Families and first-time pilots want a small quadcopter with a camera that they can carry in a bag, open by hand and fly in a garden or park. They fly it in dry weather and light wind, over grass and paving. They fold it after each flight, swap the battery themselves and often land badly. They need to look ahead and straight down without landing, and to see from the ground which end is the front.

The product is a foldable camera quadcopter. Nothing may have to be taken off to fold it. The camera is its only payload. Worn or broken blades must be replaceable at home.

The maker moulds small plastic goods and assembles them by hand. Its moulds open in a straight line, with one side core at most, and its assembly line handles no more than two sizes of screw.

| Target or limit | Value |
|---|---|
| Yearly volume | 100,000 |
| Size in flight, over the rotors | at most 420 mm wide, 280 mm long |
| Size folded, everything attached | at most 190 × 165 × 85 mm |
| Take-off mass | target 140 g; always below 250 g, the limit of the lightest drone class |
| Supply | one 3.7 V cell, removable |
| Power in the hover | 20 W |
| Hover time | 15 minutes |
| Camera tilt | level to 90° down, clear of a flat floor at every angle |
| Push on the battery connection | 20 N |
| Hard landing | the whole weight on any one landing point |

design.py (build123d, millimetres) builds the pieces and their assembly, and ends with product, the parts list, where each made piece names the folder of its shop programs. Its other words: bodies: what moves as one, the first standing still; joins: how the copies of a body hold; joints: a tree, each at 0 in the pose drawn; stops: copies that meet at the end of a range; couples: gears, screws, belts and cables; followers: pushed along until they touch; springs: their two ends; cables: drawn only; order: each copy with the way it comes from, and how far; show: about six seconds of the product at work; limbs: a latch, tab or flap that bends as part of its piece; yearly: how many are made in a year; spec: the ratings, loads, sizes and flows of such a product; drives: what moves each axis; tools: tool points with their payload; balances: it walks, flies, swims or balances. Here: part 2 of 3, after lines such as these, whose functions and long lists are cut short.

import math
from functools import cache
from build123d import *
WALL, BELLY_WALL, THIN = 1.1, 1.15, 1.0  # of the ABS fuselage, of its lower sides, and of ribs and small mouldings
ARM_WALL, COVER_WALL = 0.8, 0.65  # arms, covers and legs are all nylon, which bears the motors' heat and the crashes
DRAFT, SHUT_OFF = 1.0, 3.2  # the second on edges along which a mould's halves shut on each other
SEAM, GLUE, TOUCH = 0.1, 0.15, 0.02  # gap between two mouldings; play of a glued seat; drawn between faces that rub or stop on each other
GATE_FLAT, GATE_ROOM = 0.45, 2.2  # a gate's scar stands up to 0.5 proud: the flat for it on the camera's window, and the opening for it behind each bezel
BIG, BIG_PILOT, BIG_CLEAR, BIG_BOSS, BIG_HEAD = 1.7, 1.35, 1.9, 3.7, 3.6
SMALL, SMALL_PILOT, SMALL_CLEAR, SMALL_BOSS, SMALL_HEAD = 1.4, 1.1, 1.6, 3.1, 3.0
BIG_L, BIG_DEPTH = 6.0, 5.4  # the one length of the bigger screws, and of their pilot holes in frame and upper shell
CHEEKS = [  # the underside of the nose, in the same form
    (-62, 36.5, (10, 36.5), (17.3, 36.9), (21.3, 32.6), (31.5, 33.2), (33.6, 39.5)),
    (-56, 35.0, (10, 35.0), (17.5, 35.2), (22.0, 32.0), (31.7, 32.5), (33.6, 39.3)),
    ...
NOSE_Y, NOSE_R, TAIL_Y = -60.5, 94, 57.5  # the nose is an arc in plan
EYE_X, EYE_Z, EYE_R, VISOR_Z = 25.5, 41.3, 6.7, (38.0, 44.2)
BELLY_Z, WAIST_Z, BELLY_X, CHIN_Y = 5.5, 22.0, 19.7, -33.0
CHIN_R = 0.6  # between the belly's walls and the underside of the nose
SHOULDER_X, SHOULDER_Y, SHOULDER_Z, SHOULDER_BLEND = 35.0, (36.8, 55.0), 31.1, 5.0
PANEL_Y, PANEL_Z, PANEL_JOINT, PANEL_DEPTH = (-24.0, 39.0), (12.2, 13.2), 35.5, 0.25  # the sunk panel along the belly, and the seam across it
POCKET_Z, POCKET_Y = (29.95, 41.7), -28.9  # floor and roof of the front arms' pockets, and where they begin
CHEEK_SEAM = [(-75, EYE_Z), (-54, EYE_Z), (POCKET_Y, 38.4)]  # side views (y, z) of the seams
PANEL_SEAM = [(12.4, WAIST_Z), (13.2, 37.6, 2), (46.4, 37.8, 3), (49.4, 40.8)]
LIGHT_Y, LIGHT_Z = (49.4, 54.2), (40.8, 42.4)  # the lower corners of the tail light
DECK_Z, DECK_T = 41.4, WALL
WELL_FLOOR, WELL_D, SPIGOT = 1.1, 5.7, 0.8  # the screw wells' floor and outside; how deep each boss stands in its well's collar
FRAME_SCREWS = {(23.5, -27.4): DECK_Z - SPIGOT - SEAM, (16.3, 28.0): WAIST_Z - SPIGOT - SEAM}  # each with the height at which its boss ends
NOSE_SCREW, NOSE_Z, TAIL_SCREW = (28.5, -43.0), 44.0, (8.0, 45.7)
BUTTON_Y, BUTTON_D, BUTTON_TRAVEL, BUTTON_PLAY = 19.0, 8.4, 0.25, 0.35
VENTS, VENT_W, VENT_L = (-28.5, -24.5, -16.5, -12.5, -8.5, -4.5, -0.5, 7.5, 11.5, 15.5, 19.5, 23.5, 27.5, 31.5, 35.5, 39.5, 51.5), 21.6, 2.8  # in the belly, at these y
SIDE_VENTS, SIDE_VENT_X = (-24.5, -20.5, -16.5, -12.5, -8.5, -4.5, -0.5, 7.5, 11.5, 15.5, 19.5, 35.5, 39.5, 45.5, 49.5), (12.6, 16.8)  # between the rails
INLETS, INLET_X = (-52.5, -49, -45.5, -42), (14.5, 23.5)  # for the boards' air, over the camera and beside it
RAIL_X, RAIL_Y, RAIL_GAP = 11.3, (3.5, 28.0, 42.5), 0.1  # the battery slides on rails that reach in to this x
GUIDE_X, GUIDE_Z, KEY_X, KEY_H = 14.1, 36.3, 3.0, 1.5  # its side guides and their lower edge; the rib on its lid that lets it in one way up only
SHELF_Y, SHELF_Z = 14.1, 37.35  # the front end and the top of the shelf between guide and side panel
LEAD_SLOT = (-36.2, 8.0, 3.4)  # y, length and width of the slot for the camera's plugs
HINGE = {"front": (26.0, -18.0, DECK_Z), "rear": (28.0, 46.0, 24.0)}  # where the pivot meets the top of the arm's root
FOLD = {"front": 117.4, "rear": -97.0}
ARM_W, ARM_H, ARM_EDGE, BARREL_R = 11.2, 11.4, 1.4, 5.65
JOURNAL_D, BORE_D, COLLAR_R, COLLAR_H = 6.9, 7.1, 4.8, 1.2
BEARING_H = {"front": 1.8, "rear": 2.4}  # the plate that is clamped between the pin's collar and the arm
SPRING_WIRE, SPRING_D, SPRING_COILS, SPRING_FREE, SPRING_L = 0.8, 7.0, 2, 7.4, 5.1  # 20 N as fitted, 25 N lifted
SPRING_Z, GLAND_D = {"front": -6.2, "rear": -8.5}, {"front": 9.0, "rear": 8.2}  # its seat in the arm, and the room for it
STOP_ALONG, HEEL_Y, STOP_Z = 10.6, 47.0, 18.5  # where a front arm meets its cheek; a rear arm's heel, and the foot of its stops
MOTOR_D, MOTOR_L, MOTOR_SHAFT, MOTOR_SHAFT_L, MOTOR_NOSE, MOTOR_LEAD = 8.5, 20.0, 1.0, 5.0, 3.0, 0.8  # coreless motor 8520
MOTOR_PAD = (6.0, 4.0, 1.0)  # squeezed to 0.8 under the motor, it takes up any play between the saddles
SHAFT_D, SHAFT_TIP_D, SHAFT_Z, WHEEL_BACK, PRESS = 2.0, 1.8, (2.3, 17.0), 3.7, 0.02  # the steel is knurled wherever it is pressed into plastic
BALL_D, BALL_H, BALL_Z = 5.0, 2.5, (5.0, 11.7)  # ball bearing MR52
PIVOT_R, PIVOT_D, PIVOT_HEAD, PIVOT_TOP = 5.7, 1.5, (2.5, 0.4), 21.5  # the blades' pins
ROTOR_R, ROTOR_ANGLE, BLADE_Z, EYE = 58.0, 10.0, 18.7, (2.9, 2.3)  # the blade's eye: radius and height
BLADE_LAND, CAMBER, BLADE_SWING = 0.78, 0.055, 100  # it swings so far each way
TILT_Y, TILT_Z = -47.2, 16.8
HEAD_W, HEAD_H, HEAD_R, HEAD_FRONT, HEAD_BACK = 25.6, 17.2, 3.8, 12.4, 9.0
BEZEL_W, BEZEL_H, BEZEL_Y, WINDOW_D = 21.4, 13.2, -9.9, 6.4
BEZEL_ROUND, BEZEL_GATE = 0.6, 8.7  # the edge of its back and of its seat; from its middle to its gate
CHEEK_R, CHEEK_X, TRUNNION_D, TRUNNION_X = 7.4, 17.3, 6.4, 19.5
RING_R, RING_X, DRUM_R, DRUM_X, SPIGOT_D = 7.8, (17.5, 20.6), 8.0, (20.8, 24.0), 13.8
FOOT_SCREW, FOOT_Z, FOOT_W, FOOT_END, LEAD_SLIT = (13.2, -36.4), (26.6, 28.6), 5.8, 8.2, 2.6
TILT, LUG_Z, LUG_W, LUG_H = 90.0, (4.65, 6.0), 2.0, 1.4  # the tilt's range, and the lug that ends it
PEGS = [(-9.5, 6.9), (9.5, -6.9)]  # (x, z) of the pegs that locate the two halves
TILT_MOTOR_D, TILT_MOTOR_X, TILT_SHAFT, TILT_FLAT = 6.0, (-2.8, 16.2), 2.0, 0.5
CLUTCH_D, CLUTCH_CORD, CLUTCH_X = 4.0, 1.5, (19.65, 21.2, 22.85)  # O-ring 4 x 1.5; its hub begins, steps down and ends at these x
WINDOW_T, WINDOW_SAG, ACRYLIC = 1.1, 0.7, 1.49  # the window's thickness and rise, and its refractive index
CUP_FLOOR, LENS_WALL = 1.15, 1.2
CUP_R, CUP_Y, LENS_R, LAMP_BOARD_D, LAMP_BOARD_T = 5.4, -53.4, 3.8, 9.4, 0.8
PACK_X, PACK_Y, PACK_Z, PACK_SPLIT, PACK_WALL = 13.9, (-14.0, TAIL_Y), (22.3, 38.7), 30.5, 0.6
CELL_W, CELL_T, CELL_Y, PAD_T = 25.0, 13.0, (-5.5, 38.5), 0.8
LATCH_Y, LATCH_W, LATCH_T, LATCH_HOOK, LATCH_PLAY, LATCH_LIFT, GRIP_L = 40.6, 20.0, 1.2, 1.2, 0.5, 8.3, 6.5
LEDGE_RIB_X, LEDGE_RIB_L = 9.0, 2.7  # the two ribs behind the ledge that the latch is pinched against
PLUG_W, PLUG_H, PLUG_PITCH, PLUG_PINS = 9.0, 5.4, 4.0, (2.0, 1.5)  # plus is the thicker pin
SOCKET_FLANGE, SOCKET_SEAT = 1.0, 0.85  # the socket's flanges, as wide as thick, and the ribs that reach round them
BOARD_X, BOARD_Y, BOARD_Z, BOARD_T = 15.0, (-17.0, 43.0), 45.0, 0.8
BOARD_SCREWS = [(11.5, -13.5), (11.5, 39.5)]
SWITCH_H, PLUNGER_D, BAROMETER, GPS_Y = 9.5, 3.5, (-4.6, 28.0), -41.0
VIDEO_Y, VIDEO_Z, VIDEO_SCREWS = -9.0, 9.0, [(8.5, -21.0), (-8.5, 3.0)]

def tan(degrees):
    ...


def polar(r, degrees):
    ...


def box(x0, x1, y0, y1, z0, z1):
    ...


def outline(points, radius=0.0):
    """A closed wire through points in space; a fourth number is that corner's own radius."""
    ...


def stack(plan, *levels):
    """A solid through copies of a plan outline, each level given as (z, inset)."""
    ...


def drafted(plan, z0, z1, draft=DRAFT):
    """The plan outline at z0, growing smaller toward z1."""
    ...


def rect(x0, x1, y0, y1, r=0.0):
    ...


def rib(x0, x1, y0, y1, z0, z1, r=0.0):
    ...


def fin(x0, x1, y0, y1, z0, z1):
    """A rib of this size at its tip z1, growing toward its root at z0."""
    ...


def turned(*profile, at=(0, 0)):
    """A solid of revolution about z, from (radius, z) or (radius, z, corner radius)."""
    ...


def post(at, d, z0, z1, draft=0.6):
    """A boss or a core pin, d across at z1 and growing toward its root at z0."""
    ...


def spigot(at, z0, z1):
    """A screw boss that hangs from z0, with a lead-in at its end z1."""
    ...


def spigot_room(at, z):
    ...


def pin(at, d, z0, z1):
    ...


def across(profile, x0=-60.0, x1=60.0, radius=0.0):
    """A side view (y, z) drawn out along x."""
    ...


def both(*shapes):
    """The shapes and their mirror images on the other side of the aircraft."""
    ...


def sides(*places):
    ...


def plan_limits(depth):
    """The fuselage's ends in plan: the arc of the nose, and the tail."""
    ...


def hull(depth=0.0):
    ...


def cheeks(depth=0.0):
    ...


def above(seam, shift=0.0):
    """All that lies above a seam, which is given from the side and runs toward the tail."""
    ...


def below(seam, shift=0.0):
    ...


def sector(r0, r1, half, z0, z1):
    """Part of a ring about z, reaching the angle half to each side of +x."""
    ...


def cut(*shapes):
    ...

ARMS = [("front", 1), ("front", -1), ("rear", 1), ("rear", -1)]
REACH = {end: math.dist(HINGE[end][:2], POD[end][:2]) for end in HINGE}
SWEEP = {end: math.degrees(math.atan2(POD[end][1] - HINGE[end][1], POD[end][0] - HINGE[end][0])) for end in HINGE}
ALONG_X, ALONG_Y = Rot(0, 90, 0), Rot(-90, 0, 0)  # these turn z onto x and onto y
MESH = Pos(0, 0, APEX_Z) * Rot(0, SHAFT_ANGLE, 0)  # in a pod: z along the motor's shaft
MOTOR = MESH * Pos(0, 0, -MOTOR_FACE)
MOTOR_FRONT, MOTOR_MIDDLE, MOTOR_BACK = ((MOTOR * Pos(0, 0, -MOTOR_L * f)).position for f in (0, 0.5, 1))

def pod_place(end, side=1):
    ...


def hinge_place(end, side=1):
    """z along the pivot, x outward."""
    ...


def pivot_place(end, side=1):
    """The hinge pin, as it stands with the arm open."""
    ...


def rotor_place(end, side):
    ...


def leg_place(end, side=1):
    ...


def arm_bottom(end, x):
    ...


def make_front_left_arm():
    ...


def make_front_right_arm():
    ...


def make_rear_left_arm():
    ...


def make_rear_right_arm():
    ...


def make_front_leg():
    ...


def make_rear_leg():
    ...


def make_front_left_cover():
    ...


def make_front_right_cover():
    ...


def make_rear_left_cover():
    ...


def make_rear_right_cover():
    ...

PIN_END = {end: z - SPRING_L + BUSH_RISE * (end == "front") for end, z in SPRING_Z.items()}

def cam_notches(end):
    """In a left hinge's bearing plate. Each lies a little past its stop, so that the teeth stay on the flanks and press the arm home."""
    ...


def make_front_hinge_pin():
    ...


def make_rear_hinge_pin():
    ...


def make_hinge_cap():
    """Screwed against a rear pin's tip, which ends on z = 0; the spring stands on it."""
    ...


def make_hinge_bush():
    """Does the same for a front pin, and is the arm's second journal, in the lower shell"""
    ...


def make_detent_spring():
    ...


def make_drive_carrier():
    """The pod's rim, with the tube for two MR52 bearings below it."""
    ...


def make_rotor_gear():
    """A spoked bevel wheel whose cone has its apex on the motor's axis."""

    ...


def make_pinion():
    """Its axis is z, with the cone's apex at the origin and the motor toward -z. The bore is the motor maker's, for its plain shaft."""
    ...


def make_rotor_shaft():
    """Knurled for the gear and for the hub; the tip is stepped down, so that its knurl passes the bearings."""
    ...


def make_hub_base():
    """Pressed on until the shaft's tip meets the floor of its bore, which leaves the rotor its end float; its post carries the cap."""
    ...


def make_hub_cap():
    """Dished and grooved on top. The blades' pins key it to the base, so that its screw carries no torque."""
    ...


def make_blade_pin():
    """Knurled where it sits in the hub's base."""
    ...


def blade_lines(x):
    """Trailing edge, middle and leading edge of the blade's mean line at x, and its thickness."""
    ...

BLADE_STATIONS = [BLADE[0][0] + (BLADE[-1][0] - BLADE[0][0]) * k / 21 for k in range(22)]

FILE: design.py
def make_blade_a():
    """Turns anticlockwise, seen from above."""
    sections = []
    for x in BLADE_STATIONS:
        trailing, middle, leading, thick = blade_lines(x)
        land, belly = Vector(0, 0, max(BLADE_LAND, thick - 0.9) / 2), Vector(0, 0, thick / 2)
        sections.append(Wire([Edge.make_three_point_arc(trailing + land, middle + belly, leading + land), Edge.make_line(leading + land, leading - land),
                              Edge.make_three_point_arc(leading - land, middle - belly, trailing - land), Edge.make_line(trailing - land, trailing + land)]))
    with BuildPart() as part:
        add(Solid.make_loft(sections))
        Cylinder(*EYE)
        Cylinder(PIVOT_D / 2 + 0.1, 5, mode=Mode.SUBTRACT)
    return part.part


def make_blade_b():
    return mirror(make_blade_a(), Plane.XZ)


# Fuselage
BOARD_TOP = BOARD_Z + BOARD_T
LIGHT_LEAN = 20 * tan(SHUT_OFF)  # the seams before and behind the tail light lean back by so much in 20 mm
VISOR_BACK = NOSE_Y + NOSE_R - math.sqrt((NOSE_R - WALL - 1.2) ** 2 - 13.6**2) + 0.05
UPPER_SEAM = [*CHEEK_SEAM, (POCKET_Y + 0.4, POCKET_Z[1]), (-1.0, POCKET_Z[1]), (0, WAIST_Z), *((y - SEAM, *rest) for y, *rest in PANEL_SEAM), (LIGHT_Y[0] - SEAM + LIGHT_LEAN, LIGHT_Z[0] + 20)]
FRAME_SEAM = [*PANEL_SEAM, (LIGHT_Y[1], LIGHT_Z[1]), (LIGHT_Y[1] + LIGHT_LEAN, LIGHT_Z[1] + 20), (70, LIGHT_Z[1] + 20)]
LOWER_SEAM = [*CHEEK_SEAM, (-21.4, CHEEK_SEAM[-1][1]), (-21.2, DECK_Z), (-1.2, DECK_Z), (-0.2, WAIST_Z), (70, WAIST_Z)]


def mask(grow, y0, y1):
    """The visor's outline, two eyes and the bar between them, drawn out along y."""
    with BuildSketch(Plane.XZ.offset(-y0), mode=Mode.PRIVATE) as sketch:
        with Locations((0, sum(VISOR_Z) / 2)):
            Rectangle(2 * EYE_X, VISOR_Z[1] - VISOR_Z[0] + 2 * grow)
        with Locations((EYE_X, EYE_Z), (-EYE_X, EYE_Z)):
            Circle(EYE_R + grow)
        fillet([corner for corner in sketch.vertices() if abs(corner.X) < EYE_X - 2], 4 - grow)
    return Solid.extrude(sketch.sketch.face(), (0, y1 - y0, 0))


def nose_window(grow=0.0):
    return mask(grow, -70, -48) - plan_limits(WALL + 0.2)


def make_upper_shell():
    with BuildPart() as part:
        add((hull() - hull(WALL)) & above(UPPER_SEAM, SEAM / 2))
        # Screw bosses, cored up to the wall; their ends locate the shell
        for place, roof, foot in ((NOSE_SCREW, 54, NOSE_Z), (TAIL_SCREW, 56, DECK_Z + DECK_T)):
            for at in sides(place):
                add(spigot(at, roof, foot) & hull(WALL / 2))
                tip = foot + BIG_DEPTH - 0.2
                cut(pin(at, BIG_PILOT, foot - 1, foot + BIG_DEPTH), post(at, BIG_PILOT - 2 * (roof - tip) * tan(0.6), tip, roof) & hull(WALL))
        cut(nose_window(), pin((0, BUTTON_Y), BUTTON_D + 0.3, 50, 70))
        cut(turned((0, 55.9), (BUTTON_D / 2 + 0.8, 55.9), (BUTTON_D / 2, 57), (0, 57), at=(0, BUTTON_Y)))  # leads the button in
    return part.part


def shoulder(depth):
    """Outside, its top sweeps up into the side wall."""
    top, knee = SHOULDER_Z - depth, BELLY_X + 0.4
    inner, slope, blend = (10, 0, 0) if depth else (BELLY_X - 1, 60, SHOULDER_BLEND)
    block = drafted(rect(5, SHOULDER_X - depth, SHOULDER_Y[0] + depth, SHOULDER_Y[1] - depth, 3.8 - depth), WAIST_Z - 1, 40) & box(inner, 40, 0, 70, 0, 50)
    block -= Solid.extrude(Face(outline([(knee - 12, 0, top + 12 * tan(slope)), (knee, 0, top, blend), (40, 0, top), (40, 0, 60), (knee - 12, 0, 60)])), (0, 70, 0))
    rim = [edge for edge in block.edges() if edge.center().Z > top - 0.01 and edge.center().X > inner + 0.05 and (edge.length < 15 or edge.bounding_box().size.Y < 5 or edge.center().X > HINGE["rear"][0])]
    return block.fillet(1.8 - depth, rim)


def shoulder_floor(low, high):
    """A layer square to the rear pivot."""
    return hinge_place("rear") * box(-20, 20, -20, 20, low, high)


def hatch(depth=0.0):
    """The battery's way in, through the tail. Its sides lean as shut-offs"""
    half, rise = PACK_X + 0.15 - depth, PACK_Z[1] + 0.3 - depth - (WAIST_Z - 3)
    return stack(rect(-half, half, 53, 64), (WAIST_Z - 3, -rise * tan(SHUT_OFF)), (WAIST_Z - 3 + rise, 0))


def key_way(grow=0.0):
    return drafted(rect(KEY_X - 0.9 - grow, KEY_X + 0.9 + grow, 53, 64), PACK_Z[1], PACK_Z[1] + KEY_H + 0.3 + grow, SHUT_OFF)


def deck_plan():
    (x, y, _), (screw_x, screw_y), edge = HINGE["front"], next(iter(FRAME_SCREWS)), GUIDE_X + THIN + 0.2
    half = [(7.5, GPS_Y - 7.5, 2), (7.5, screw_y - 2.4, 1), (screw_x + 2.9, screw_y - 2.4, 2), (x + 6, y - 3, 3), (x + 6, y + 3, 3), (x + 2, y + 6.4, 3), (edge, y + 6.4, 0), (edge, 43.3, 0), (11.2, 43.3, 0.5), (11.2, 49, 2)]
    return [*half, *((-x, y, r) for x, y, r in half[::-1])]


def make_middle_frame():
    """The side panels with the shoulders and the tail, and the deck that carries the boards and the front hinges."""
    top, (hinge_x, hinge_y, _), edge, bulkhead = DECK_Z + DECK_T, HINGE["front"], GUIDE_X + THIN, PACK_Y[0] - 1.1
    with BuildPart() as part:
        add((hull() - hull(WALL)) & below(FRAME_SEAM, -SEAM / 2) & box(-30, 30, 0, 70, WAIST_Z + SEAM / 2, 70))
        add(both((shoulder(0) & shoulder_floor(0.25, 20)) - hull(WALL / 2)))
        cut(*both(shoulder(WALL)), hatch(), key_way())
        # The deck, and the front hinges' bearings
        add(stack(deck_plan(), (DECK_Z, 0), (top, 0)))
        add(both(stack(deck_plan(), (DECK_Z + 0.5, 0), (DECK_Z + BEARING_H["front"], 0)) & box(RAIL_X + 2, 40, hinge_y - 6.5, hinge_y + 6.5, 0, 60)))
        cut(*both(pin((hinge_x, hinge_y), BORE_D, DECK_Z - 1, DECK_Z + BEARING_H["front"] + 0.01), *cam_notches("front")))
        # The battery's guides above and beside it; the side guide runs down in front, as a gusset of the bulkhead
        foot = PACK_SPLIT - PLUG_H / 2
        guide = fin(GUIDE_X + 0.15, edge + 0.05, bulkhead - 0.8, 43.4, DECK_Z + 0.3, foot + 0.05) & above([(bulkhead - 2, foot - 1), (bulkhead + 13, GUIDE_Z), (50, GUIDE_Z)])
        add(both(guide, *(fin(RAIL_X, RAIL_X + THIN, y0, y1, DECK_Z + 0.3, PACK_Z[1] + 0.2) for y0, y1 in ((bulkhead - 0.5, 0), (26, 43.1)))))
        # A shelf ties the side guide to the panel, and laps behind the upper shell
        cut(*both(stack(rect(edge + 0.06, edge + 2, SHELF_Y, 44), (37.2, 0), (top + 0.1, -0.055))))
        shelf = [(edge - 0.3, GUIDE_Z + 0.02), (18.9, GUIDE_Z + 0.02), (18.9, SHELF_Z), (18.15, SHELF_Z), (18.05, 39.0), (17.05, 39.0), (17.0, SHELF_Z), (edge - 0.3, SHELF_Z)]
        add(both(Solid.extrude(Face(outline([(x, SHELF_Y, z) for x, z in shelf])), (0, 29.2, 0))))
        # The bulkhead that holds the battery's plug; its two pads stop the pack
        add(fin(-edge - 0.1, edge + 0.1, bulkhead - 1.4, bulkhead - 0.1, DECK_Z + 0.3, foot))
        add(both(fin(8, 8 + THIN, bulkhead - 0.5, PACK_Y[0] - TOUCH - 0.02, DECK_Z + 0.3, PACK_SPLIT - 1)))
        cut(drafted(rect(-PLUG_W / 2 - 0.12, PLUG_W / 2 + 0.12, -20, -10), foot - 1, PACK_SPLIT + PLUG_H / 2, 0.6))
        # The screws' bosses
        (front, low), ((x, y), waist) = FRAME_SCREWS.items()
        add(both(post(front, BIG_BOSS, DECK_Z + 0.3, low + BIG_DEPTH - 0.2), spigot(front, DECK_Z + 0.3, low), spigot((x, y), GUIDE_Z + 0.5, waist), fin(x + 1.2, x + 4, y - 0.5, y + 0.5, 37, WAIST_Z + 0.4) & hull(WALL / 2)))
        cut(*[post(at, BIG_PILOT - BIG_DEPTH * tan(0.6), z - 1, z + BIG_DEPTH) for place, z in FRAME_SCREWS.items() for at in sides(place)], *both(post((x, y), BIG_PILOT + 0.1, DECK_Z - 1, waist + BIG_DEPTH - 0.1)))
        # The deck's windows for leads and air, the flight board's bosses and the collars for the upper shell's
        windows = [(4.5, GPS_Y - 4.5, GPS_Y + 4.5), (5.5, -25.5, -17.8), (RAIL_X - 0.2, -11, BUTTON_Y - 1.7), (RAIL_X - 0.2, BUTTON_Y + 1.7, 37), (9, 34, 42.2), (4.3, 39, 46.8)]
        cut(*[stack(rect(-half, half, y0, y1, 1.5), (DECK_Z - 1, 0), (top + 1, 0)) for half, y0, y1 in windows], *both(stack(rect(8.5, 19, -26.8, -18.2, 1.5), (DECK_Z - 1, 0), (top + 1, 0))))
        for at in sides(*BOARD_SCREWS):
            add(post(at, SMALL_BOSS, top - 0.3, BOARD_Z))
            cut(pin(at, SMALL_PILOT, DECK_Z - 0.4, BOARD_Z + 1))
        add([post((0, BUTTON_Y), 2.4, top - 0.3, BOARD_Z), fin(-RAIL_X - 0.5, RAIL_X + 0.5, BUTTON_Y - 0.5, BUTTON_Y + 0.5, top - 0.3, BOARD_Z - 1)])  # takes the thumb's force off the board
        for at in sides(TAIL_SCREW):
            add(post(at, WELL_D + 0.1, top - 0.3, top + SPIGOT))
            cut(spigot_room(at, top), pin(at, BIG_CLEAR, DECK_Z - 1, top + 1))
    return part.part


def tub(depth):
    """The belly, with the inner walls of the front arms' pockets."""
    side = depth * BELLY_WALL / WALL
    half = [(BELLY_X - side, CHIN_Y + side, 5 - side), (BELLY_X - side, TAIL_Y - side, 3 - side)]
    plan = [*half, *((-x, y, r) for x, y, r in half[::-1])]
    shape = stack(plan, (BELLY_Z + depth, 0.25), (DECK_Z + 2 + depth, -0.16))
    return shape.fillet(2.0 - depth, shape.edges().group_by(Axis.Z)[0])


@cache
def belly(depth):
    """The belly and the cheeks, with a round corner where they meet."""
    shape = cheeks(depth) + tub(depth)
    corner = [edge for edge in shape.edges() if abs(edge.center().X) < BELLY_X + 0.5 and CHIN_Y - 0.5 < edge.center().Y < CHEEKS[-1][0] - 1 and abs(edge.center().Z - depth - CHEEKS[-1][1]) < 1]
    return shape.fillet(CHIN_R + depth, corner)


def pocket(grow):
    """The room in which the left front arm swings. The outer part of its front wall is the open arm's stop."""
    (x, y, _), (cos, sin) = HINGE["front"], polar(1, SWEEP["front"])
    face = lambda at, gap: (at, y - (ARM_W / 2 + 0.15 + gap + grow - sin * (at - x)) / cos)
    inner = BELLY_X + 0.25 - grow
    levels = [(POCKET_Z[0] - 3 * grow, -0.13), (50, 0.12)] if grow else [(POCKET_Z[0], 0.15), (50, -0.07)]  # the wall has draft on both faces
    return stack([face(inner, 0.45), face(x + 1, 0.45), face(x + 3, TOUCH), face(45, TOUCH), (45, 5), (inner, 5)], *levels)


def rear_stops():
    """Under the left ear: a block for the open arm's heel, and a rib for the folded arm's side"""
    hinge, front = hinge_place("rear"), SHOULDER_Y[0] + WALL + 0.4
    folded = hinge * Rot(0, 0, FOLD["rear"]) * hinge.inverse() * pod_place("rear")
    side = folded * Pos(0, -ARM_W / 2 - TOUCH, arm_bottom("rear", 8 - REACH["rear"])) * Rot(-0.7, 0, 0) * box(-100, -60, 0, 20, -10, 30)
    block = lambda x, y0, y1, z: stack(rect(BELLY_X - 0.4, x, y0, y1), (z, 0), (z + 10, -10 * tan(0.6))) & shoulder_floor(-20, 0.5)
    return [block(HINGE["rear"][0] - BARREL_R - 0.55, RAIL_Y[-1] - 0.5, HEEL_Y, STOP_Z), block(HINGE["rear"][0], front, front + 2, STOP_Z - 2) - side]


def nose_plan():
    x, y, _ = HINGE["front"]
    return stack([(-40, -70, 0), (40, -70, 0), (40, y - 4, 0), (x + 4, y + 6.5, 4), (-x - 4, y + 6.5, 4), (-40, y - 4, 0)], (20, 0.8), (50, 0.8 - 30 * tan(SHUT_OFF)))


def nose_room(depth):
    return (belly(depth) & stack(rect(-40, 40, -70, -22), (20, 0.4), (50, 0))).cut(*both(pocket(depth)))


def tongue(y, length, x, floor, seam, skin_at):
    """A rib on the lower shell's wall that runs on behind the piece above the seam, with a lead-in at its top."""
    stem = fin(x, 36, y - length / 2, y + length / 2, floor, seam + 2)
    lead_in = Solid.extrude(Face(outline([(x + 0.9, -70, seam + 2.1), (x + 4, -70, seam + 2.1), (x + 4, -70, seam - 2.5)])), (0, 140, 0))
    return (stem & skin_at(WALL / 2) & box(0, 40, -70, 70, 0, seam - 0.4)) + ((stem & hull(WALL + SEAM) & box(0, 40, -70, 70, seam - 1, 60)) - lead_in)


def make_lower_shell():
    """The belly and the cheeks, with the pockets of the front arms."""
    hinge_x, hinge_y, _ = HINGE["front"]
    with BuildPart() as part:
        add(((belly(0) & nose_plan()) + tub(0)) & below(LOWER_SEAM, -SEAM / 2))
        add(both(nose_plan() & box(BELLY_X + 2, hinge_x + 6.6, POCKET_Y + 1.5, 0, POCKET_Z[0] - WALL - 0.1, POCKET_Z[0] + 0.4)))  # the lips under the front arms
        cut(*both(pocket(0)))
        cut(tub(WALL), nose_room(WALL))
        cut(nose_window())
        # The sunk panel along the belly, with the seam across it
        (front, back), (low, high) = PANEL_Y, PANEL_Z
        add([pad & tub(WALL / 2) for pad in both(rib(BELLY_X - WALL - PANEL_DEPTH - 0.28, BELLY_X, front - 1, back + 1, BELLY_Z, high + 1))])
        cut(*both(across([(front - 0.4, 0), (front, low, 2), (back, high, 2), (back + 0.4, 0)], 18, 25) - Pos(-PANEL_DEPTH, 0, -0.3) * tub(0)))
        x = BELLY_X - PANEL_DEPTH - 0.25
        add(both(fin(x - WALL - 0.3, x - 0.5, PANEL_JOINT - 1, PANEL_JOINT + 1, BELLY_Z + WALL - 0.3, high + 0.9) & tub(WALL / 2)))
        cut(*both(drafted([(x - 0.2, PANEL_JOINT), (x + 1, PANEL_JOINT - 0.9), (x + 1, PANEL_JOINT + 0.9)], BELLY_Z, high - 0.1, 0.6)))
        # The ears under the shoulders, which bear the rear hinges
        inner, outer, (front, back) = BELLY_X - WALL, SHOULDER_X - WALL - 0.25, (SHOULDER_Y[0] + WALL + 0.25, SHOULDER_Y[1] - WALL - 0.25)
        ear = stack([(inner, front), (outer, front, 2.6), (outer, back, 2.6), (inner, back)], (WAIST_Z - 1, 0), (30, 0.1))
        x, y, _ = HINGE["rear"]
        seat = stack([(inner - 1, y - 6.2), (x + 5.8, y - 6.2, 5.7), (x + 5.8, y + 5.6, 5.7), (inner - 1, y + 5.6)], (WAIST_Z - 1, 0), (30, 0.1))
        add(both(ear & shoulder_floor(0, WALL + 0.1), ear & seat & shoulder_floor(0.5, BEARING_H["rear"]), ear & shoulder_floor(-9, 1) & box(0, BELLY_X + 0.1, 0, 60, WAIST_Z - 0.5, 40), *rear_stops()))
        waist = (hinge_place("rear") * Pos(0, 0, BEARING_H["rear"] / 2)).position
        cut(*both(hinge_place("rear") * pin((0, 0), BORE_D, -1, BEARING_H["rear"] + 0.01), pin((hinge_x, hinge_y), GLAND_D["front"], 25, 32), *cam_notches("rear")))
        cut(*both(pin((waist.X, waist.Y), BORE_D - 0.04, waist.Z - 3, waist.Z + 3)))  # relieved so that the mould opens straight
        # Screw wells, whose collars take the bosses of the frame and the upper shell; the camera's bosses
        for (place, z), floor, skin_at in zip([(NOSE_SCREW, NOSE_Z), *FRAME_SCREWS.items()], (30, 28, BELLY_Z), (cheeks, cheeks, tub)):
            well = post(place, WELL_D, floor, z + SPIGOT)
            add(both((well & skin_at(WALL / 2)) + (well & box(0, 40, -60, 60, z - 6, z + 1))))
            cut(*both(post(place, BIG_HEAD, floor - 5, z - WELL_FLOOR), pin(place, BIG_CLEAR, z - 5, z + 1), spigot_room(place, z)))
        for at in sides(FOOT_SCREW):
            add([post(at, BIG_BOSS + 0.4, 30.5, FOOT_Z[1]), post(at, BIG_BOSS, 30.2, FOOT_Z[1] + 5)])
            cut(pin(at, BIG_PILOT, 25, 40))
        fence = FOOT_SCREW[1] - FOOT_W / 2 - 0.03  # keeps the camera's brackets from turning on their screws
        add([piece - cheeks(WALL / 2) for piece in both(rib(FOOT_END, RING_X[0] - 0.4, fence - 1, fence, 31.2, FOOT_Z[1] - 1.1))])
        # The battery's rails; tongues behind the seams of the cheeks and the sides; the visor's backing; the video module's bosses
        level, screw_x = PACK_Z[0] - RAIL_GAP, [*FRAME_SCREWS][1][0]
        rails = [fin(RAIL_X, BELLY_X, y - WALL / 2, y + WALL / 2, BELLY_Z, level) for y in RAIL_Y[::2]]
        rails += [fin(RAIL_X, screw_x - WELL_D / 2 + 0.3, RAIL_Y[1] - WALL / 2, RAIL_Y[1] + WALL / 2, BELLY_Z, level), fin(RAIL_X, RAIL_X + WALL, TAIL_Y - 4, TAIL_Y, BELLY_Z, level - 0.15)]
        add(both(*(rail & tub(WALL / 2) for rail in rails)))
        add(both(*(tongue(y, length, x, low, seam, skin_at) for y, length, x, low, seam, skin_at in ((PANEL_SEAM[0][0], 3.0, 17.45, BELLY_Z, WAIST_Z, tub), (-49, THIN, 31.05, 30, 40.7, cheeks), (-34, THIN, 31.15, 28, 39, cheeks)))))
        add(both(fin(12.5, 12.5 + THIN, VISOR_BACK + 0.1, VISOR_BACK + 2.5, 33, EYE_Z + 1.5) & (cheeks(WALL / 2) + box(0, 20, -60, -50, EYE_Z, 50))))
        for at in VIDEO_SCREWS:
            add(post(at, SMALL_BOSS, BELLY_Z + 0.5, VIDEO_Z))
            cut(pin(at, SMALL_PILOT, BELLY_Z - 1, VIDEO_Z + 1))
        cut(*[pin(at, 4.4, 0, 9) for at in sides(TAIL_SCREW)])  # the driver's way to the tail screws
        cut(*[stack(rect(-VENT_W / 2, VENT_W / 2, y - VENT_L / 2, y + VENT_L / 2, 0.8), (BELLY_Z - 1, 0), (BELLY_Z + 2, 0)) for y in VENTS])
        cut(*both(*(stack(rect(*SIDE_VENT_X, y - VENT_L / 2, y + VENT_L / 2, 0.8), (BELLY_Z - 1, 0), (BELLY_Z + 2, 0)) for y in SIDE_VENTS)))
        cut(*[stack(rect(x0, x1, y - 1, y + 1, 0.8), (25, 0), (38, 0)) for y in INLETS for x0, x1 in ((-VENT_W / 2, VENT_W / 2), INLET_X, (-INLET_X[1], -INLET_X[0]))])
        y, length, width = LEAD_SLOT
        cut(stack(rect(-length / 2, length / 2, y - width / 2, y + width / 2, 1.2), (25, 0), (34, 0)))
    return part.part


def visor_core(grow):
    """Behind the bar"""
    return box(-11.5 - grow, 11.5 + grow, -70, -48, VISOR_Z[0] + 1.2 - grow, VISOR_Z[1] - 1.2 + grow) & plan_limits(0.1 + LENS_WALL - grow)


def make_visor():
    face, front, back = plan_limits(0.1), plan_limits(WALL + 0.1), plan_limits(WALL + 1.2)
    with BuildPart() as part:
        add((mask(-SEAM, -70, -48) & face) - back)
        add((box(-15, 15, -70, -48, VISOR_Z[0] - 0.55, VISOR_Z[1] + 0.55) & front) - back)  # caught behind the shells
        cut(visor_core(0))
        for side in (1, -1):
            eye = Pos(side * EYE_X, 0, EYE_Z) * ALONG_Y
            add((eye * post((0, 0), 2 * EYE_R - 0.36, -60, CUP_Y + CUP_FLOOR)) & front)
            cut(eye * turned((0, CUP_Y), (CUP_R, CUP_Y), (CUP_R, CUP_Y - 2.5), (CUP_R + 10 * tan(DRAFT), CUP_Y - 12.5), (0, CUP_Y - 12.5)), eye * pin((0, 0), 2 * LENS_R - 0.8, -70, -40))
            cut(eye * stack(rect(*sorted((0, side * (0.15 - CUP_R))), -GATE_ROOM / 2, GATE_ROOM / 2, 0.5), (CUP_Y - 1, 0), (CUP_Y + 2, 0)))  # behind the bezel's gate
    return part.part


def make_lamp_bezel():
    """Its axis is z, and it looks toward -z; the rim slopes as the nose does."""
    slope = math.degrees(math.asin(EYE_X / NOSE_R))
    depth = CUP_Y - (NOSE_Y + NOSE_R - math.sqrt(NOSE_R**2 - EYE_X**2))
    with BuildPart() as part:
        with BuildSketch(Plane.XZ):
            Polygon((LENS_R, 0), (CUP_R - 0.25, 0), (CUP_R - GLUE / 2, -0.3), (CUP_R - GLUE / 2, -6), (CUP_R - 1.0, -6), (CUP_R - 1.1, -2.6), (LENS_R, -1.3), align=None)
        revolve(axis=Axis.Z)
        split(bisect_by=Plane(Pos(0, 0, -depth) * Rot(0, -slope, 0)), keep=Keep.TOP)
    return part.part


def make_lamp_lens():
    r = LENS_R - GLUE / 2
    with BuildPart() as part:
        with BuildSketch(Plane.XZ):
            with BuildLine():
                Polyline((0, -3.4), (0, -1.3), (2.2, -1.0), (2.5, 0), (r - 0.25, 0), (r, -0.25), (r, -1.4))
                TangentArc((0, -3.4), (r, -1.4), tangent=(1, 0))
            make_face()
        revolve(axis=Axis.Z)
    return part.part


def light_foot(y):
    return LIGHT_Z[0] + (LIGHT_Z[1] - LIGHT_Z[0]) * (y - LIGHT_Y[0]) / (LIGHT_Y[1] - LIGHT_Y[0]) + SEAM / 2


def light_band(y0, y1):
    return across([(y0, light_foot(y0)), (y1, light_foot(y1)), (y1 + LIGHT_LEAN, LIGHT_Z[1] + 20), (y0 + LIGHT_LEAN, LIGHT_Z[0] + 20)])


def make_tail_light():
    web = LIGHT_Y[0] + 1.4
    with BuildPart() as part:
        add(hull() & light_band(LIGHT_Y[0], LIGHT_Y[1] - SEAM))
        add(hull(WALL + SEAM) & light_band(LIGHT_Y[0] - 1.4, LIGHT_Y[0] + 1))  # the flange under the upper shell
        cut(hull(WALL + SEAM + LENS_WALL), hull(LENS_WALL + 0.1) & across([(web - LIGHT_LEAN, LIGHT_Z[0] - 20), (60, 30), (60, 60), (web + LIGHT_LEAN, LIGHT_Z[0] + 20)]))
    return part.part


def make_power_button():
    """Pushed on the switch's plunger, which holds it while the upper shell comes down."""
    at, seat = (0, BUTTON_Y), BOARD_TOP + SWITCH_H
    with BuildPart() as part:
        add(pin(at, BUTTON_D, 55, 62) & hull())
        add(pin(at, BUTTON_D + 2, 55, 62) & hull(WALL + BUTTON_PLAY))  # the flange stays clear of the shell
        add(post(at, PLUNGER_D + 2, 55.2, seat - 2))
        cut(pin(at, PLUNGER_D - PRESS, seat - 3, seat))
    return part.part

# Camera


def head_front(depth):
    """These solids are built along z and then turned to look along -y."""
    plan = rect(-HEAD_W / 2 + depth, HEAD_W / 2 - depth, -HEAD_H / 2 + depth, HEAD_H / 2 - depth, HEAD_R - depth)
    nose = [(BEZEL_Y + depth, -0.3)] if depth else [(-HEAD_FRONT, 0), (BEZEL_Y - 0.3, -0.04), (BEZEL_Y + 0.3, -0.3)]  # the frame round the bezel is set in a little
    shape = stack(plan, *nose, (2 * depth, -0.5))
    return ALONG_Y * shape.fillet(0.9 if not depth else THIN / 2, shape.edges().group_by(Axis.Z)[0])


def head_back(depth):
    plan = rect(-HEAD_W / 2 + depth, HEAD_W / 2 - depth, -HEAD_H / 2 + depth, HEAD_H / 2 - depth, HEAD_R - depth)
    shape = stack(plan, (-2 * depth, -0.5), (HEAD_BACK - depth, 0))
    return ALONG_Y * shape.fillet(3.5 - depth, shape.edges().group_by(Axis.Z)[-1])


def head_axle(depth):
    """The round cheeks on both sides of the head."""
    r, x = CHEEK_R - depth, CHEEK_X - depth
    return ALONG_X * turned((0, -x - 0.15), (r, -x), (r, x), (0, x + 0.15))


def head_half(way):
    shell = head_front if way < 0 else head_back
    side = box(-30, 30, 0, way * 30, -30, 30)
    low, high = TILT_MOTOR_X
    with BuildPart() as part:
        add([shell(0), head_axle(0) & side, (ALONG_X * pin((0, 0), TRUNNION_D, -TRUNNION_X, TRUNNION_X)) & side])
        cut(shell(THIN), head_axle(THIN + 0.05))
        cut(ALONG_X * pin((0, 0), TRUNNION_D - 2.4, -30, 30))
        for x in (high - 9.5, high - 5.5) if way < 0 else (low + 2.5, high - 6.5):  # the tilt motor's saddles
            floor = BEZEL_Y + 0.7 if way < 0 else HEAD_BACK - 0.7
            add(ALONG_Y * rib(x - 0.65, x + 0.65, -4.4, 4.4, floor, way * 0.6) - ALONG_X * pin((0, 0), TILT_MOTOR_D, -30, 30))
        for x, z in PEGS:
            add((ALONG_Y * post((x, -z), 3.7, way * 10, 0)) & shell(THIN / 2))
            add(ALONG_Y * pin((x, -z), 1.45 + way * 0.05, -0.2, 1.8 + way * 0.2), mode=Mode.ADD if way < 0 else Mode.SUBTRACT)
        if way < 0:
            seat = stack(rect(-BEZEL_W / 2, BEZEL_W / 2, -BEZEL_H / 2, BEZEL_H / 2, 2.4), (BEZEL_Y, 0), (-HEAD_FRONT - 1, -0.1))
            cut(ALONG_Y * seat.fillet(BEZEL_ROUND, seat.edges().group_by(Axis.Z)[-1]), ALONG_Y * pin((0, 0), 7.2, -14, -5))
            # Open behind the bezel, so that its gate is free whichever way round it goes in
            cut(ALONG_Y * stack(rect(-BEZEL_GATE - GATE_ROOM / 2, -5.2, -4.2, 4.2, 0.8), (BEZEL_Y - 1, 0), (BEZEL_Y + 2, 0)), ALONG_Y * pin((BEZEL_GATE, 0), GATE_ROOM, BEZEL_Y - 1, BEZEL_Y + 2))
        else:
            add(box(CHEEK_X - 0.5, CHEEK_X + LUG_H, 0, LUG_W, *LUG_Z))  # runs in the left bracket's groove
    return part.part


def make_camera_front():
    return head_half(-1)


def make_camera_back():
    return head_half(1)


def make_camera_bezel():
    """Built along z, looking toward -z: a frame round a stepped dish."""
    r, plan = WINDOW_D / 2, rect(-BEZEL_W / 2, BEZEL_W / 2, -BEZEL_H / 2, BEZEL_H / 2, 2.4)
    with BuildPart() as part:
        add(stack(plan, (0, GLUE / 2), (-2.2, GLUE / 2)))
        fillet(part.edges().group_by(Axis.Z)[-1], BEZEL_ROUND)
        cut(stack(rect(-8.6, 8.6, -5.6, 5.6, 3.6), (-1.0, 0.3), (-2.3, 0)))
        with BuildSketch(Plane.XZ):
            Polygon((r, -0.5), (5.2, -0.5), (5.1, -1.9), (4.6, -1.9), (4.3, -1.4), (3.9, -1.4), (3.7, -1.7), (r, -1.7), align=None)
        revolve(axis=Axis.Z)
        Cylinder(r + GLUE / 2, 8, mode=Mode.SUBTRACT)
    return part.part


def make_camera_window():
    """A dome without power: its inside is hollow by as much as cancels its outside, so that the module keeps its focus."""
    r, apex = WINDOW_D / 2, -2.0
    outer = (r**2 + WINDOW_SAG**2) / (2 * WINDOW_SAG)
    inner, clear = outer - WINDOW_T * (1 - 1 / ACRYLIC), r - 0.4
    rim = apex + WINDOW_T + inner - math.sqrt(inner**2 - clear**2)
    with BuildPart() as part:
        with BuildSketch(Plane.XZ):
            with BuildLine():
                Line((0, apex), (0, apex + WINDOW_T))
                TangentArc((0, apex + WINDOW_T), (clear, rim), tangent=(1, 0))
                Polyline((clear, rim), (clear + 0.05, -0.2), (r, -0.2), (r, apex + WINDOW_SAG))
                TangentArc((0, apex), (r, apex + WINDOW_SAG), tangent=(1, 0))
            make_face()
        revolve(axis=Axis.Z)
        split(bisect_by=Plane.YZ.offset(r - GATE_FLAT), keep=Keep.BOTTOM)
    return part.part


def bracket():
    """The left one, in the camera's frame: a ring, the stay that rises behind it, and the foot under the nose."""
    (x0, x1), screw_y, (low, high) = RING_X, FOOT_SCREW[1] - TILT_Y, (z - TILT_Z for z in FOOT_Z)
    stay = [(-2, 0), (5, -3.5), (screw_y + 3, 4.5, 2), (screw_y + 3, high), (screw_y - 3, high), (screw_y - 3.6, 7.6, 1)]
    with BuildPart() as part:
        add(ALONG_X * turned((0, x0), (RING_R, x0), (RING_R, x1 - 0.3), (RING_R - 0.3, x1), (SPIGOT_D / 2, x1), (SPIGOT_D / 2, x1 + 1.2), (SPIGOT_D / 2 - 0.25, x1 + 1.5), (0, x1 + 1.5)))
        add(across(stay, x0, x1 - 1.3))
        add(ALONG_X * drafted(rect(-high - 0.05, -low + 0.05, screw_y - FOOT_W / 2, screw_y + FOOT_W / 2), x0 + 0.5, FOOT_END, 0.6) & box(0, 30, 0, 30, 0, high + 0.06))
        cut(pin((FOOT_SCREW[0], screw_y), BIG_CLEAR, 0, 20))
        cut(ALONG_X * turned((0, x0 - 1), (TRUNNION_D / 2 + 0.4, x0 - 1), (TRUNNION_D / 2 + 0.4, x0), (TRUNNION_D / 2 + 0.1, x0 + 0.3), (TRUNNION_D / 2 + 0.1, TRUNNION_X + 0.15), (0, TRUNNION_X + 0.15)))
        cut(ALONG_X * sector(4.4, RING_R - 1.1, 112, x0 - 1, x0 + 1.5).rotate(Axis.Z, 42))  # cored behind the head's cheek
        cut(ALONG_X * turned((4.4, x0 + 2.6), (5.8, x0 + 2.6), (5.85, x1 + 2), (4.35, x1 + 2)))
    return part.part


def make_left_camera_bracket():
    with BuildPart() as part:
        add(bracket())
        r, end = TRUNNION_D / 2 + 0.1, CLUTCH_X[2]
        add(ALONG_X * post((0, 0), 2 * (r + THIN), RING_X[1] + 1.4, end))
        cut(ALONG_X * turned((0, TRUNNION_X), (r, TRUNNION_X), (r, end - 0.3), (r + 0.15, end), (r + 0.15, end + 1), (0, end + 1)))  # the clutch runs in this bore
        groove = ALONG_X * (pin((0, 0), 2 * LUG_Z[1] + 1.2, 15, CHEEK_X + LUG_H + 0.3) - pin((0, 0), 2 * LUG_Z[0] - 0.5, 14, 25))
        cut(groove & box(0, 30, -10, LUG_W + TOUCH, -TOUCH, 10))  # its two ends stop the tilt
    return part.part


def make_right_camera_bracket():
    with BuildPart() as part:
        add(bracket().mirror(Plane.YZ))
        # The leads are laid in through this slit from behind, so that their plugs need not pass
        cut(ALONG_X * pin((0, 0), TRUNNION_D + 0.2, -25, -15), box(-25, -15, 0, 20, -LEAD_SLIT / 2, LEAD_SLIT / 2))
    return part.part


def make_tilt_hub():
    """On the flat of the tilt motor's shaft. Its O-ring, squeezed by 17% in the left bracket, slips at about 0.012 N m,
    so that neither a knock on the head nor a run against the stops loads the gearing beyond that"""
    (low, step, high), r = CLUTCH_X, CLUTCH_D / 2 + 0.05
    with BuildPart() as part:
        with BuildSketch(Plane.XZ):
            Polygon((0, low), (TRUNNION_D / 2 - 0.1, low), (TRUNNION_D / 2 - 0.1, step), (r, step), (r, high - 0.3), (r - 0.2, high), (0, high), align=None)
        revolve(axis=Axis.Z)
        cut(pin((0, 0), TILT_SHAFT - PRESS, low - 1, high + 1) & box(PRESS / 2 - TILT_FLAT, 2, -2, 2, 0, 30))
    return part.part


def make_camera_drum():
    (low, high), bore = DRUM_X, SPIGOT_D / 2 + GLUE / 2
    with BuildPart() as part:
        with BuildSketch(Plane.XZ) as section:
            Polygon((bore + 0.25, low), (DRUM_R, low), (DRUM_R - 0.05, high), (0, high), (0, high - THIN), (bore, high - THIN), (bore, low + 0.25), align=None)
            fillet(section.vertices().group_by(Axis.Y)[-1].sort_by(Axis.X)[-1], 0.7)
        revolve(axis=Axis.Z)
    return part.part


# Battery
LEDGE_Z = PACK_Z[0] + LATCH_T + (TAIL_Y + GRIP_L - LATCH_Y) * tan(LATCH_LIFT) + 0.1


def pack_half(z, depth):
    """Half of the battery's case, from the weld to its floor or roof at z. The nose is rounded and ramped, to find its way in."""
    way, x, (nose, tail) = math.copysign(1, z - PACK_SPLIT), PACK_X - depth, (PACK_Y[0] + depth, PACK_Y[1] - depth)
    shape = drafted([(-x, nose, 3.5 - depth), (x, nose, 3.5 - depth), (x, tail, 1.6 - depth), (-x, tail, 1.6 - depth)], PACK_SPLIT - way * depth, z - way * depth, 0.7)
    low = z - way * (2.6 + 1.15 * depth)
    return shape.fillet(1.25 - depth, shape.edges().group_by(Axis.Z)[-1 if way > 0 else 0]) - across([(PACK_Y[0] - 1, low), (PACK_Y[0] + 6, low + way * 3.9), (PACK_Y[0] - 1, low + way * 3.9)])


def partition(z, thick):
    """Shuts the cell's room off from the latch's."""
    return fin(-PACK_X, PACK_X, LATCH_Y - 1.3, LATCH_Y - 1.3 + thick, z, PACK_SPLIT) & pack_half(z, PACK_WALL / 2)


def plug_window():
    return box(-PLUG_W / 2, PLUG_W / 2, PACK_Y[0] - 1, PACK_Y[0] + 2, PACK_SPLIT - PLUG_H / 2, PACK_SPLIT + PLUG_H / 2)


def socket_seats(z):
    """A slot for each of the socket's flanges, so that the case takes the plug's push."""
    inner, side, front, back = PLUG_W / 2 + SEAM, PLUG_W / 2 + SOCKET_FLANGE + GLUE, PACK_Y[0], PACK_Y[0] + PACK_WALL + SOCKET_FLANGE + GLUE
    plan = [(side, front), (side + SOCKET_SEAT, front), (side + SOCKET_SEAT, back + SOCKET_SEAT, 0.6), (inner, back + SOCKET_SEAT), (inner, back), (side, back)]
    return both(stack(plan, (PACK_SPLIT, 0), (z, -abs(z - PACK_SPLIT) * tan(0.6))) & pack_half(z, PACK_WALL / 2))


def latch_slots():
    floor, half = PACK_Z[0], LATCH_W / 2
    return [*both(box(half, half + 1.1, LATCH_Y, 60, floor - 1, floor + 3)), stack(rect(-half - 1.1, half + 1.1, TAIL_Y - 3, 60), (floor + PACK_WALL, 0), (floor + PACK_WALL + 10, -10 * tan(SHUT_OFF)))]


def make_battery_tray():
    """Its floor runs out into the latch, whose hook falls in behind the belly's rear wall"""
    floor, half, hook, end = PACK_Z[0], LATCH_W / 2, TAIL_Y - BELLY_WALL - LATCH_PLAY, TAIL_Y + GRIP_L
    with BuildPart() as part:
        add(pack_half(floor, 0))
        cut(pack_half(floor, PACK_WALL), plug_window(), *latch_slots())
        add(across([(hook - 0.5, WAIST_Z - LATCH_HOOK), (hook - 3.6, floor), (LATCH_Y - 1, floor), (LATCH_Y - 1, floor + LATCH_T), (end, floor + LATCH_T), (end, floor - 0.8), (end - 1, floor - 0.8), (end - 1.3, floor),
                    (hook, floor), (hook, WAIST_Z - LATCH_HOOK)], -half, half))
        add(partition(floor, 1.2))  # the latch is rooted in it
        add(socket_seats(floor))
        for y in (-9.5, 49):  # tongues that locate the lid
            add(both(rib(PACK_X - PACK_WALL - 0.9, PACK_X - PACK_WALL - 0.1, y, y + 3, floor + 0.4, PACK_SPLIT + 1), box(PACK_X - PACK_WALL - 0.6, PACK_X - 0.4, y + 0.15, y + 2.85, floor + 0.6, PACK_SPLIT)))
    return part.part


def make_battery_lid():
    roof, end, ledge = PACK_Z[1], TAIL_Y + GRIP_L, LEDGE_Z + THIN
    with BuildPart() as part:
        add(pack_half(roof, 0))
        cut(pack_half(roof, PACK_WALL), plug_window())
        add([partition(roof, PACK_WALL), rib(-LATCH_W / 2 - 1, LATCH_W / 2 + 1, TAIL_Y - PACK_WALL - 0.1, TAIL_Y, PACK_SPLIT, LEDGE_Z)])  # the second shuts the slot over the latch
        add(socket_seats(roof))
        cut(*[drafted(rect(x0, x1, LATCH_Y + 1.5, TAIL_Y - 3, 1.5), roof - 1, roof + 1) for x0, x1 in ((-10.3, KEY_X - 1.5), (KEY_X + 1.5, 10.3))])  # the latch's room needs no roof
        # Finger and thumb pinch the latch against this ledge, and pull on the two ridges
        add(across([(TAIL_Y - 0.4, LEDGE_Z), (end, LEDGE_Z), (end, ledge + 0.8), (end - 1, ledge + 0.8), (end - 1.3, ledge), (TAIL_Y - 0.4, ledge)], -LATCH_W / 2, LATCH_W / 2))
        add(both(fin(LEDGE_RIB_X, LEDGE_RIB_X + PACK_WALL, TAIL_Y - LEDGE_RIB_L, TAIL_Y - PACK_WALL + 0.05, roof - PACK_WALL + 0.1, LEDGE_Z)))
        add(across([(PACK_Y[0] + 4.2, roof - 0.2), (TAIL_Y - 1.4, roof - 0.2), (TAIL_Y - 1.45, roof + KEY_H), (PACK_Y[0] + 5.2, roof + KEY_H)], KEY_X - 0.35, KEY_X + 0.35))  # the key
    return part.part


# Boards


def make_flight_board():
    with BuildPart() as part:
        with BuildSketch():
            with Locations((0, sum(BOARD_Y) / 2)):
                RectangleRounded(2 * BOARD_X, BOARD_Y[1] - BOARD_Y[0], 2)
            with Locations(*sides(*BOARD_SCREWS)):
                Circle(SMALL_CLEAR / 2, mode=Mode.SUBTRACT)
        extrude(amount=BOARD_T)
    return part.part


def make_lamp_board():
    with BuildPart() as part:
        with BuildSketch():
            RectangleRounded(LAMP_BOARD_D, LAMP_BOARD_D, 2)
        extrude(amount=LAMP_BOARD_T)
    return part.part


# Bought parts


def tapping_screw(d, length, head_d, head_h):
    """A pan head on z = 0 with a cross recess, the shank toward -z."""
    with BuildPart() as part:
        with BuildSketch(Plane.XZ):
            Polygon((0, -length), (0.15, -length), (d / 2, 0.8 * d - length), (d / 2, 0), (head_d / 2, 0), (head_d / 2, 0.58 * head_h), (0.35 * head_d, head_h), (0, head_h), align=None)
        revolve(axis=Axis.Z)
        with Locations((0, 0, head_h)):
            Box(0.5 * head_d, 0.4, head_h, mode=Mode.SUBTRACT)
            Box(0.4, 0.5 * head_d, head_h, mode=Mode.SUBTRACT)
    return part.part


def make_shell_screw():
    return tapping_screw(BIG, BIG_L, 3.2, 1.4)


def make_small_screw():
    return tapping_screw(SMALL, 4, 2.7, 1.15)


def make_motor_can():
    """Coreless motor 8.5 x 20: its front face on z = 0, the shaft toward +z."""
    with BuildPart() as part:
        Cylinder(MOTOR_D / 2, MOTOR_L, align=(Align.CENTER, Align.CENTER, Align.MAX))
        fillet(part.edges().group_by(Axis.Z)[-1], 0.4)
        Cylinder(MOTOR_NOSE / 2, 1.0)
        with Locations((0, 0, -MOTOR_L)):
            Cylinder(MOTOR_D / 2 - 0.5, 0.8, mode=Mode.SUBTRACT)
        with PolarLocations(MOTOR_D * 0.3, 3, 90):
            Hole(0.35, 0.6)
        with Locations((0, 0, 0.5)):
            Hole(MOTOR_SHAFT / 2 + 0.03, MOTOR_L - 1.5)
    return part.part


def make_motor_shaft():
    with BuildPart() as part:
        with Locations((0, 0, 3 - MOTOR_L)):
            Cylinder(MOTOR_SHAFT / 2, MOTOR_L + MOTOR_SHAFT_L - 3, align=(Align.CENTER, Align.CENTER, Align.MIN))
        chamfer(part.edges().group_by(Axis.Z)[-1], 0.1)
    return part.part


def make_o_ring():
    with BuildPart() as part:
        Torus((CLUTCH_D + CLUTCH_CORD) / 2, CLUTCH_CORD / 2)
    return part.part


def ring(inner, outer, height):
    with BuildPart() as part:
        with BuildSketch():
            Circle(outer / 2)
            Circle(inner / 2, mode=Mode.SUBTRACT)
        extrude(amount=height)
    return part.part


def make_bearing_outer_ring():
    return ring(3.0, BALL_D, BALL_H)


def make_bearing_inner_ring():
    return ring(SHAFT_D, 2.9, BALL_H)


def make_tilt_motor_case():
    low, high = TILT_MOTOR_X
    with BuildPart() as part:
        with BuildSketch(Plane.XZ):
            Polygon((0, low), (TILT_MOTOR_D / 2, low), (TILT_MOTOR_D / 2, high), (1.8, high), (1.8, high + 1), (TILT_SHAFT / 2 + 0.03, high + 1), (TILT_SHAFT / 2 + 0.03, high - 4), (0, high - 4), align=None)
        revolve(axis=Axis.Z)
    return part.part


def make_tilt_motor_shaft():
    with BuildPart() as part:
        add(pin((0, 0), TILT_SHAFT, TILT_MOTOR_X[1] - 3.9, RING_X[1] + 1.5))
        cut(box(-TILT_FLAT, -2, -2, 2, TRUNNION_X - 0.5, 30))
    return part.part


def make_camera_module():
    """It looks along +z, from the face that it is stuck on by."""
    with BuildPart() as part:
        Box(8.5, 8.5, 4.4, align=(Align.CENTER, Align.CENTER, Align.MAX))
        Cylinder(3.5, THIN, align=(Align.CENTER, Align.CENTER, Align.MIN))
        with Locations((0, 0, THIN)):
            Cone(0.8, 1.8, 0.6, align=(Align.CENTER, Align.CENTER, Align.MAX), mode=Mode.SUBTRACT)
    return part.part


def make_cell():
    """With its protection board, under tape, at the front end."""
    with BuildPart() as part:
        add(box(-CELL_W / 2, CELL_W / 2, *CELL_Y, 0, CELL_T))
        fillet(part.edges().filter_by(Axis.Y), 2.2)
        add(box(-10.5, 10.5, CELL_Y[0] - 2.6, CELL_Y[0], 1, 4.6))
    return part.part


def foam(w, length, thick):
    with BuildPart() as part:
        Box(w, length, thick, align=(Align.CENTER, Align.CENTER, Align.MIN))
    return part.part


def make_cell_pad():
    return foam(18, 32, PAD_T)


def make_motor_pad():
    width, length, thick = MOTOR_PAD
    return foam(length, width, thick)


def make_gps_pad():
    return foam(14, 14, 1.0)


def make_barometer_foam():
    with BuildPart() as part:
        add(foam(6, 6, 4))
        Box(3.2, 3.2, 2.6, mode=Mode.SUBTRACT)
    return part.part


def make_battery_socket():
    with BuildPart() as part:
        add(box(-PLUG_W / 2, PLUG_W / 2, 0, 5.5, -PLUG_H / 2, PLUG_H / 2))
        add(box(-PLUG_W / 2 - SOCKET_FLANGE, PLUG_W / 2 + SOCKET_FLANGE, PACK_WALL + 0.05, PACK_WALL + 0.05 + SOCKET_FLANGE, -PLUG_H / 2, PLUG_H / 2))
        cut(*[ALONG_Y * pin((x, 0), d + 0.1, -1, 4.5) for x, d in zip((PLUG_PITCH / 2, -PLUG_PITCH / 2), PLUG_PINS)])
    return part.part


def make_battery_plug():
    with BuildPart() as part:
        add(box(-PLUG_W / 2, PLUG_W / 2, -4, -0.1, -PLUG_H / 2, PLUG_H / 2))
        add([box(-PLUG_W / 2 - 1.5, PLUG_W / 2 + 1.5, y, y + 1, -PLUG_H / 2, PLUG_H / 2) for y in (-3.55, -1.1)])  # two flanges, with the bulkhead between them
        add([ALONG_Y * turned((0, -1), (d / 2, -1), (d / 2, 3.4), (d / 2 - 0.45, 4), (0, 4), at=(x, 0)) for x, d in zip((PLUG_PITCH / 2, -PLUG_PITCH / 2), PLUG_PINS)])
    return part.part


def make_gps_module():
    with BuildPart() as part:
        add([box(-10, 10, -10, 10, 1.8, 2.6), box(-7.5, 7.5, -7.5, 7.5, 0, 1.8)])  # board, and the shield under it
        add(stack(rect(-7.5, 7.5, -7.5, 7.5, 1.5), (2.6, 0), (6.6, 0)))  # ceramic patch
        add([pin((0, 1.2), 2, 6.6, 7.1), box(-10, -4, 10, 13, 1, 4)])  # its feed, and the socket
    return part.part


def make_video_module():
    with BuildPart() as part:
        add(stack(rect(-10.8, 10.8, -15, 15, 1.5), (0, 0), (1, 0)))
        add([box(-5, 9, -4, 10, 1, 3), box(-10, -2, -14.5, -11, 1, 3.2), box(0, 6, -14.5, -11, 1, 3.9)])  # shield can and sockets
        cut(*[pin((x, y - VIDEO_Y), SMALL_CLEAR, -1, 5) for x, y in VIDEO_SCREWS])
    return part.part


def make_switch_body():
    with BuildPart() as part:
        Box(6, 6, 3.5, align=(Align.CENTER, Align.CENTER, Align.MIN))
        with GridLocations(7.5, 4.5, 2, 2):
            Box(1.5, 0.7, 0.3, align=(Align.CENTER, Align.CENTER, Align.MIN))
        cut(pin((0, 0), PLUNGER_D + 0.2, 2.7 - BUTTON_TRAVEL, 4))
    return part.part


def make_switch_plunger():
    with BuildPart() as part:
        add(pin((0, 0), PLUNGER_D, 2.7, SWITCH_H))
        chamfer(part.edges().group_by(Axis.Z)[-1], 0.15)
    return part.part


UPSIDE_DOWN = Rot(180, 0, 0)
CLOCKWISE = [("front", 1), ("rear", -1)]  # seen from above; the other two rotors turn the other way


def eye_place(side, y):
    return Pos(side * EYE_X, y, EYE_Z) * ALONG_Y * Rot(0, 0, 0 if side > 0 else 180)


def tip_place(end, side, z=0.0):
    return pivot_place(end, side) * Pos(0, 0, PIN_END[end] + z)


def pad_place(end, side):
    x = MOTOR_MIDDLE.X
    slope = math.degrees(math.atan(arm_bottom(end, x + 1) - arm_bottom(end, x)))
    return pod_place(end, side) * Pos(x, 0, arm_bottom(end, x) + COVER_WALL) * Rot(0, -slope, 0)


if __name__ == "__main__":
    front_leg, rear_leg, front_pin, rear_pin, cap, spring = make_front_leg(), make_rear_leg(), make_front_hinge_pin(), make_rear_hinge_pin(), make_hinge_cap(), make_detent_spring()
    carrier, gear, pinion, shaft, can, spindle = make_drive_carrier(), make_rotor_gear(), make_pinion(), make_rotor_shaft(), make_motor_can(), make_motor_shaft()
    outer_ring, inner_ring, hub_base, hub_cap, blade_pin = make_bearing_outer_ring(), make_bearing_inner_ring(), make_hub_base(), make_hub_cap(), make_blade_pin()
    blade_a, blade_b, bezel, lens, lamp_board, drum = make_blade_a(), make_blade_b(), make_lamp_bezel(), make_lamp_lens(), make_lamp_board(), make_camera_drum()
    bush, motor_pad, shell_screw, small_screw = make_hinge_bush(), make_motor_pad(), make_shell_screw(), make_small_screw()
    assembly = Compound(children=[
        Location() * make_lower_shell(),  # Lower shell-1
        Location() * make_middle_frame(),  # Middle frame-1
        Location() * make_upper_shell(),  # Upper shell-1
        Location() * make_visor(),  # Visor-1
        Location() * make_tail_light(),  # Tail light-1
        Location() * make_power_button(),  # Power button-1
        *[eye_place(side, CUP_Y) * bezel for side in (1, -1)],  # Lamp bezel
        *[eye_place(side, CUP_Y) * lens for side in (1, -1)],  # Lamp lens
        *[eye_place(side, CUP_Y + CUP_FLOOR + LAMP_BOARD_T) * UPSIDE_DOWN * lamp_board for side in (1, -1)],  # Lamp board
        pod_place("front", 1) * make_front_left_arm(),  # Front left arm-1
        pod_place("front", -1) * make_front_right_arm(),  # Front right arm-1
        pod_place("rear", 1) * make_rear_left_arm(),  # Rear left arm-1
        pod_place("rear", -1) * make_rear_right_arm(),  # Rear right arm-1
        pod_place("front", 1) * make_front_left_cover(),  # Front left cover-1
        pod_place("front", -1) * make_front_right_cover(),  # Front right cover-1
        pod_place("rear", 1) * make_rear_left_cover(),  # Rear left cover-1
        pod_place("rear", -1) * make_rear_right_cover(),  # Rear right cover-1
        *[leg_place("front", side) * front_leg for side in (1, -1)],  # Front leg
        *[leg_place("rear", side) * rear_leg for side in (1, -1)],  # Rear leg
        *[pivot_place("front", side) * front_pin for side in (1, -1)],  # Front hinge pin
        *[pivot_place("rear", side) * rear_pin for side in (1, -1)],  # Rear hinge pin
        *[tip_place("front", side) * bush for side in (1, -1)],  # Hinge bush
        *[tip_place("rear", side) * cap for side in (1, -1)],  # Hinge cap
        *[hinge_place(*at) * Pos(0, 0, SPRING_Z[at[0]] - SPRING_L) * spring for at in ARMS],  # Detent spring
        *[pod_place(*at) * carrier for at in ARMS],  # Drive carrier
        *[pod_place(*at) * MOTOR * can for at in ARMS],  # Motor can
        *[pod_place(*at) * MOTOR * spindle for at in ARMS],  # Motor shaft
        *[pad_place(*at) * motor_pad for at in ARMS],  # Motor pad
        *[pod_place(*at) * MESH * pinion for at in ARMS],  # Pinion
        *[pod_place(*at) * gear for at in ARMS],  # Rotor gear
        *[pod_place(*at) * shaft for at in ARMS],  # Rotor shaft
        *[pod_place(*at) * Pos(0, 0, z) * outer_ring for at in ARMS for z in BALL_Z],  # Bearing outer ring
        *[pod_place(*at) * Pos(0, 0, z) * inner_ring for at in ARMS for z in BALL_Z],  # Bearing inner ring
        *[rotor_place(*at) * hub_base for at in ARMS],  # Hub base
        *[rotor_place(*at) * hub_cap for at in ARMS],  # Hub cap
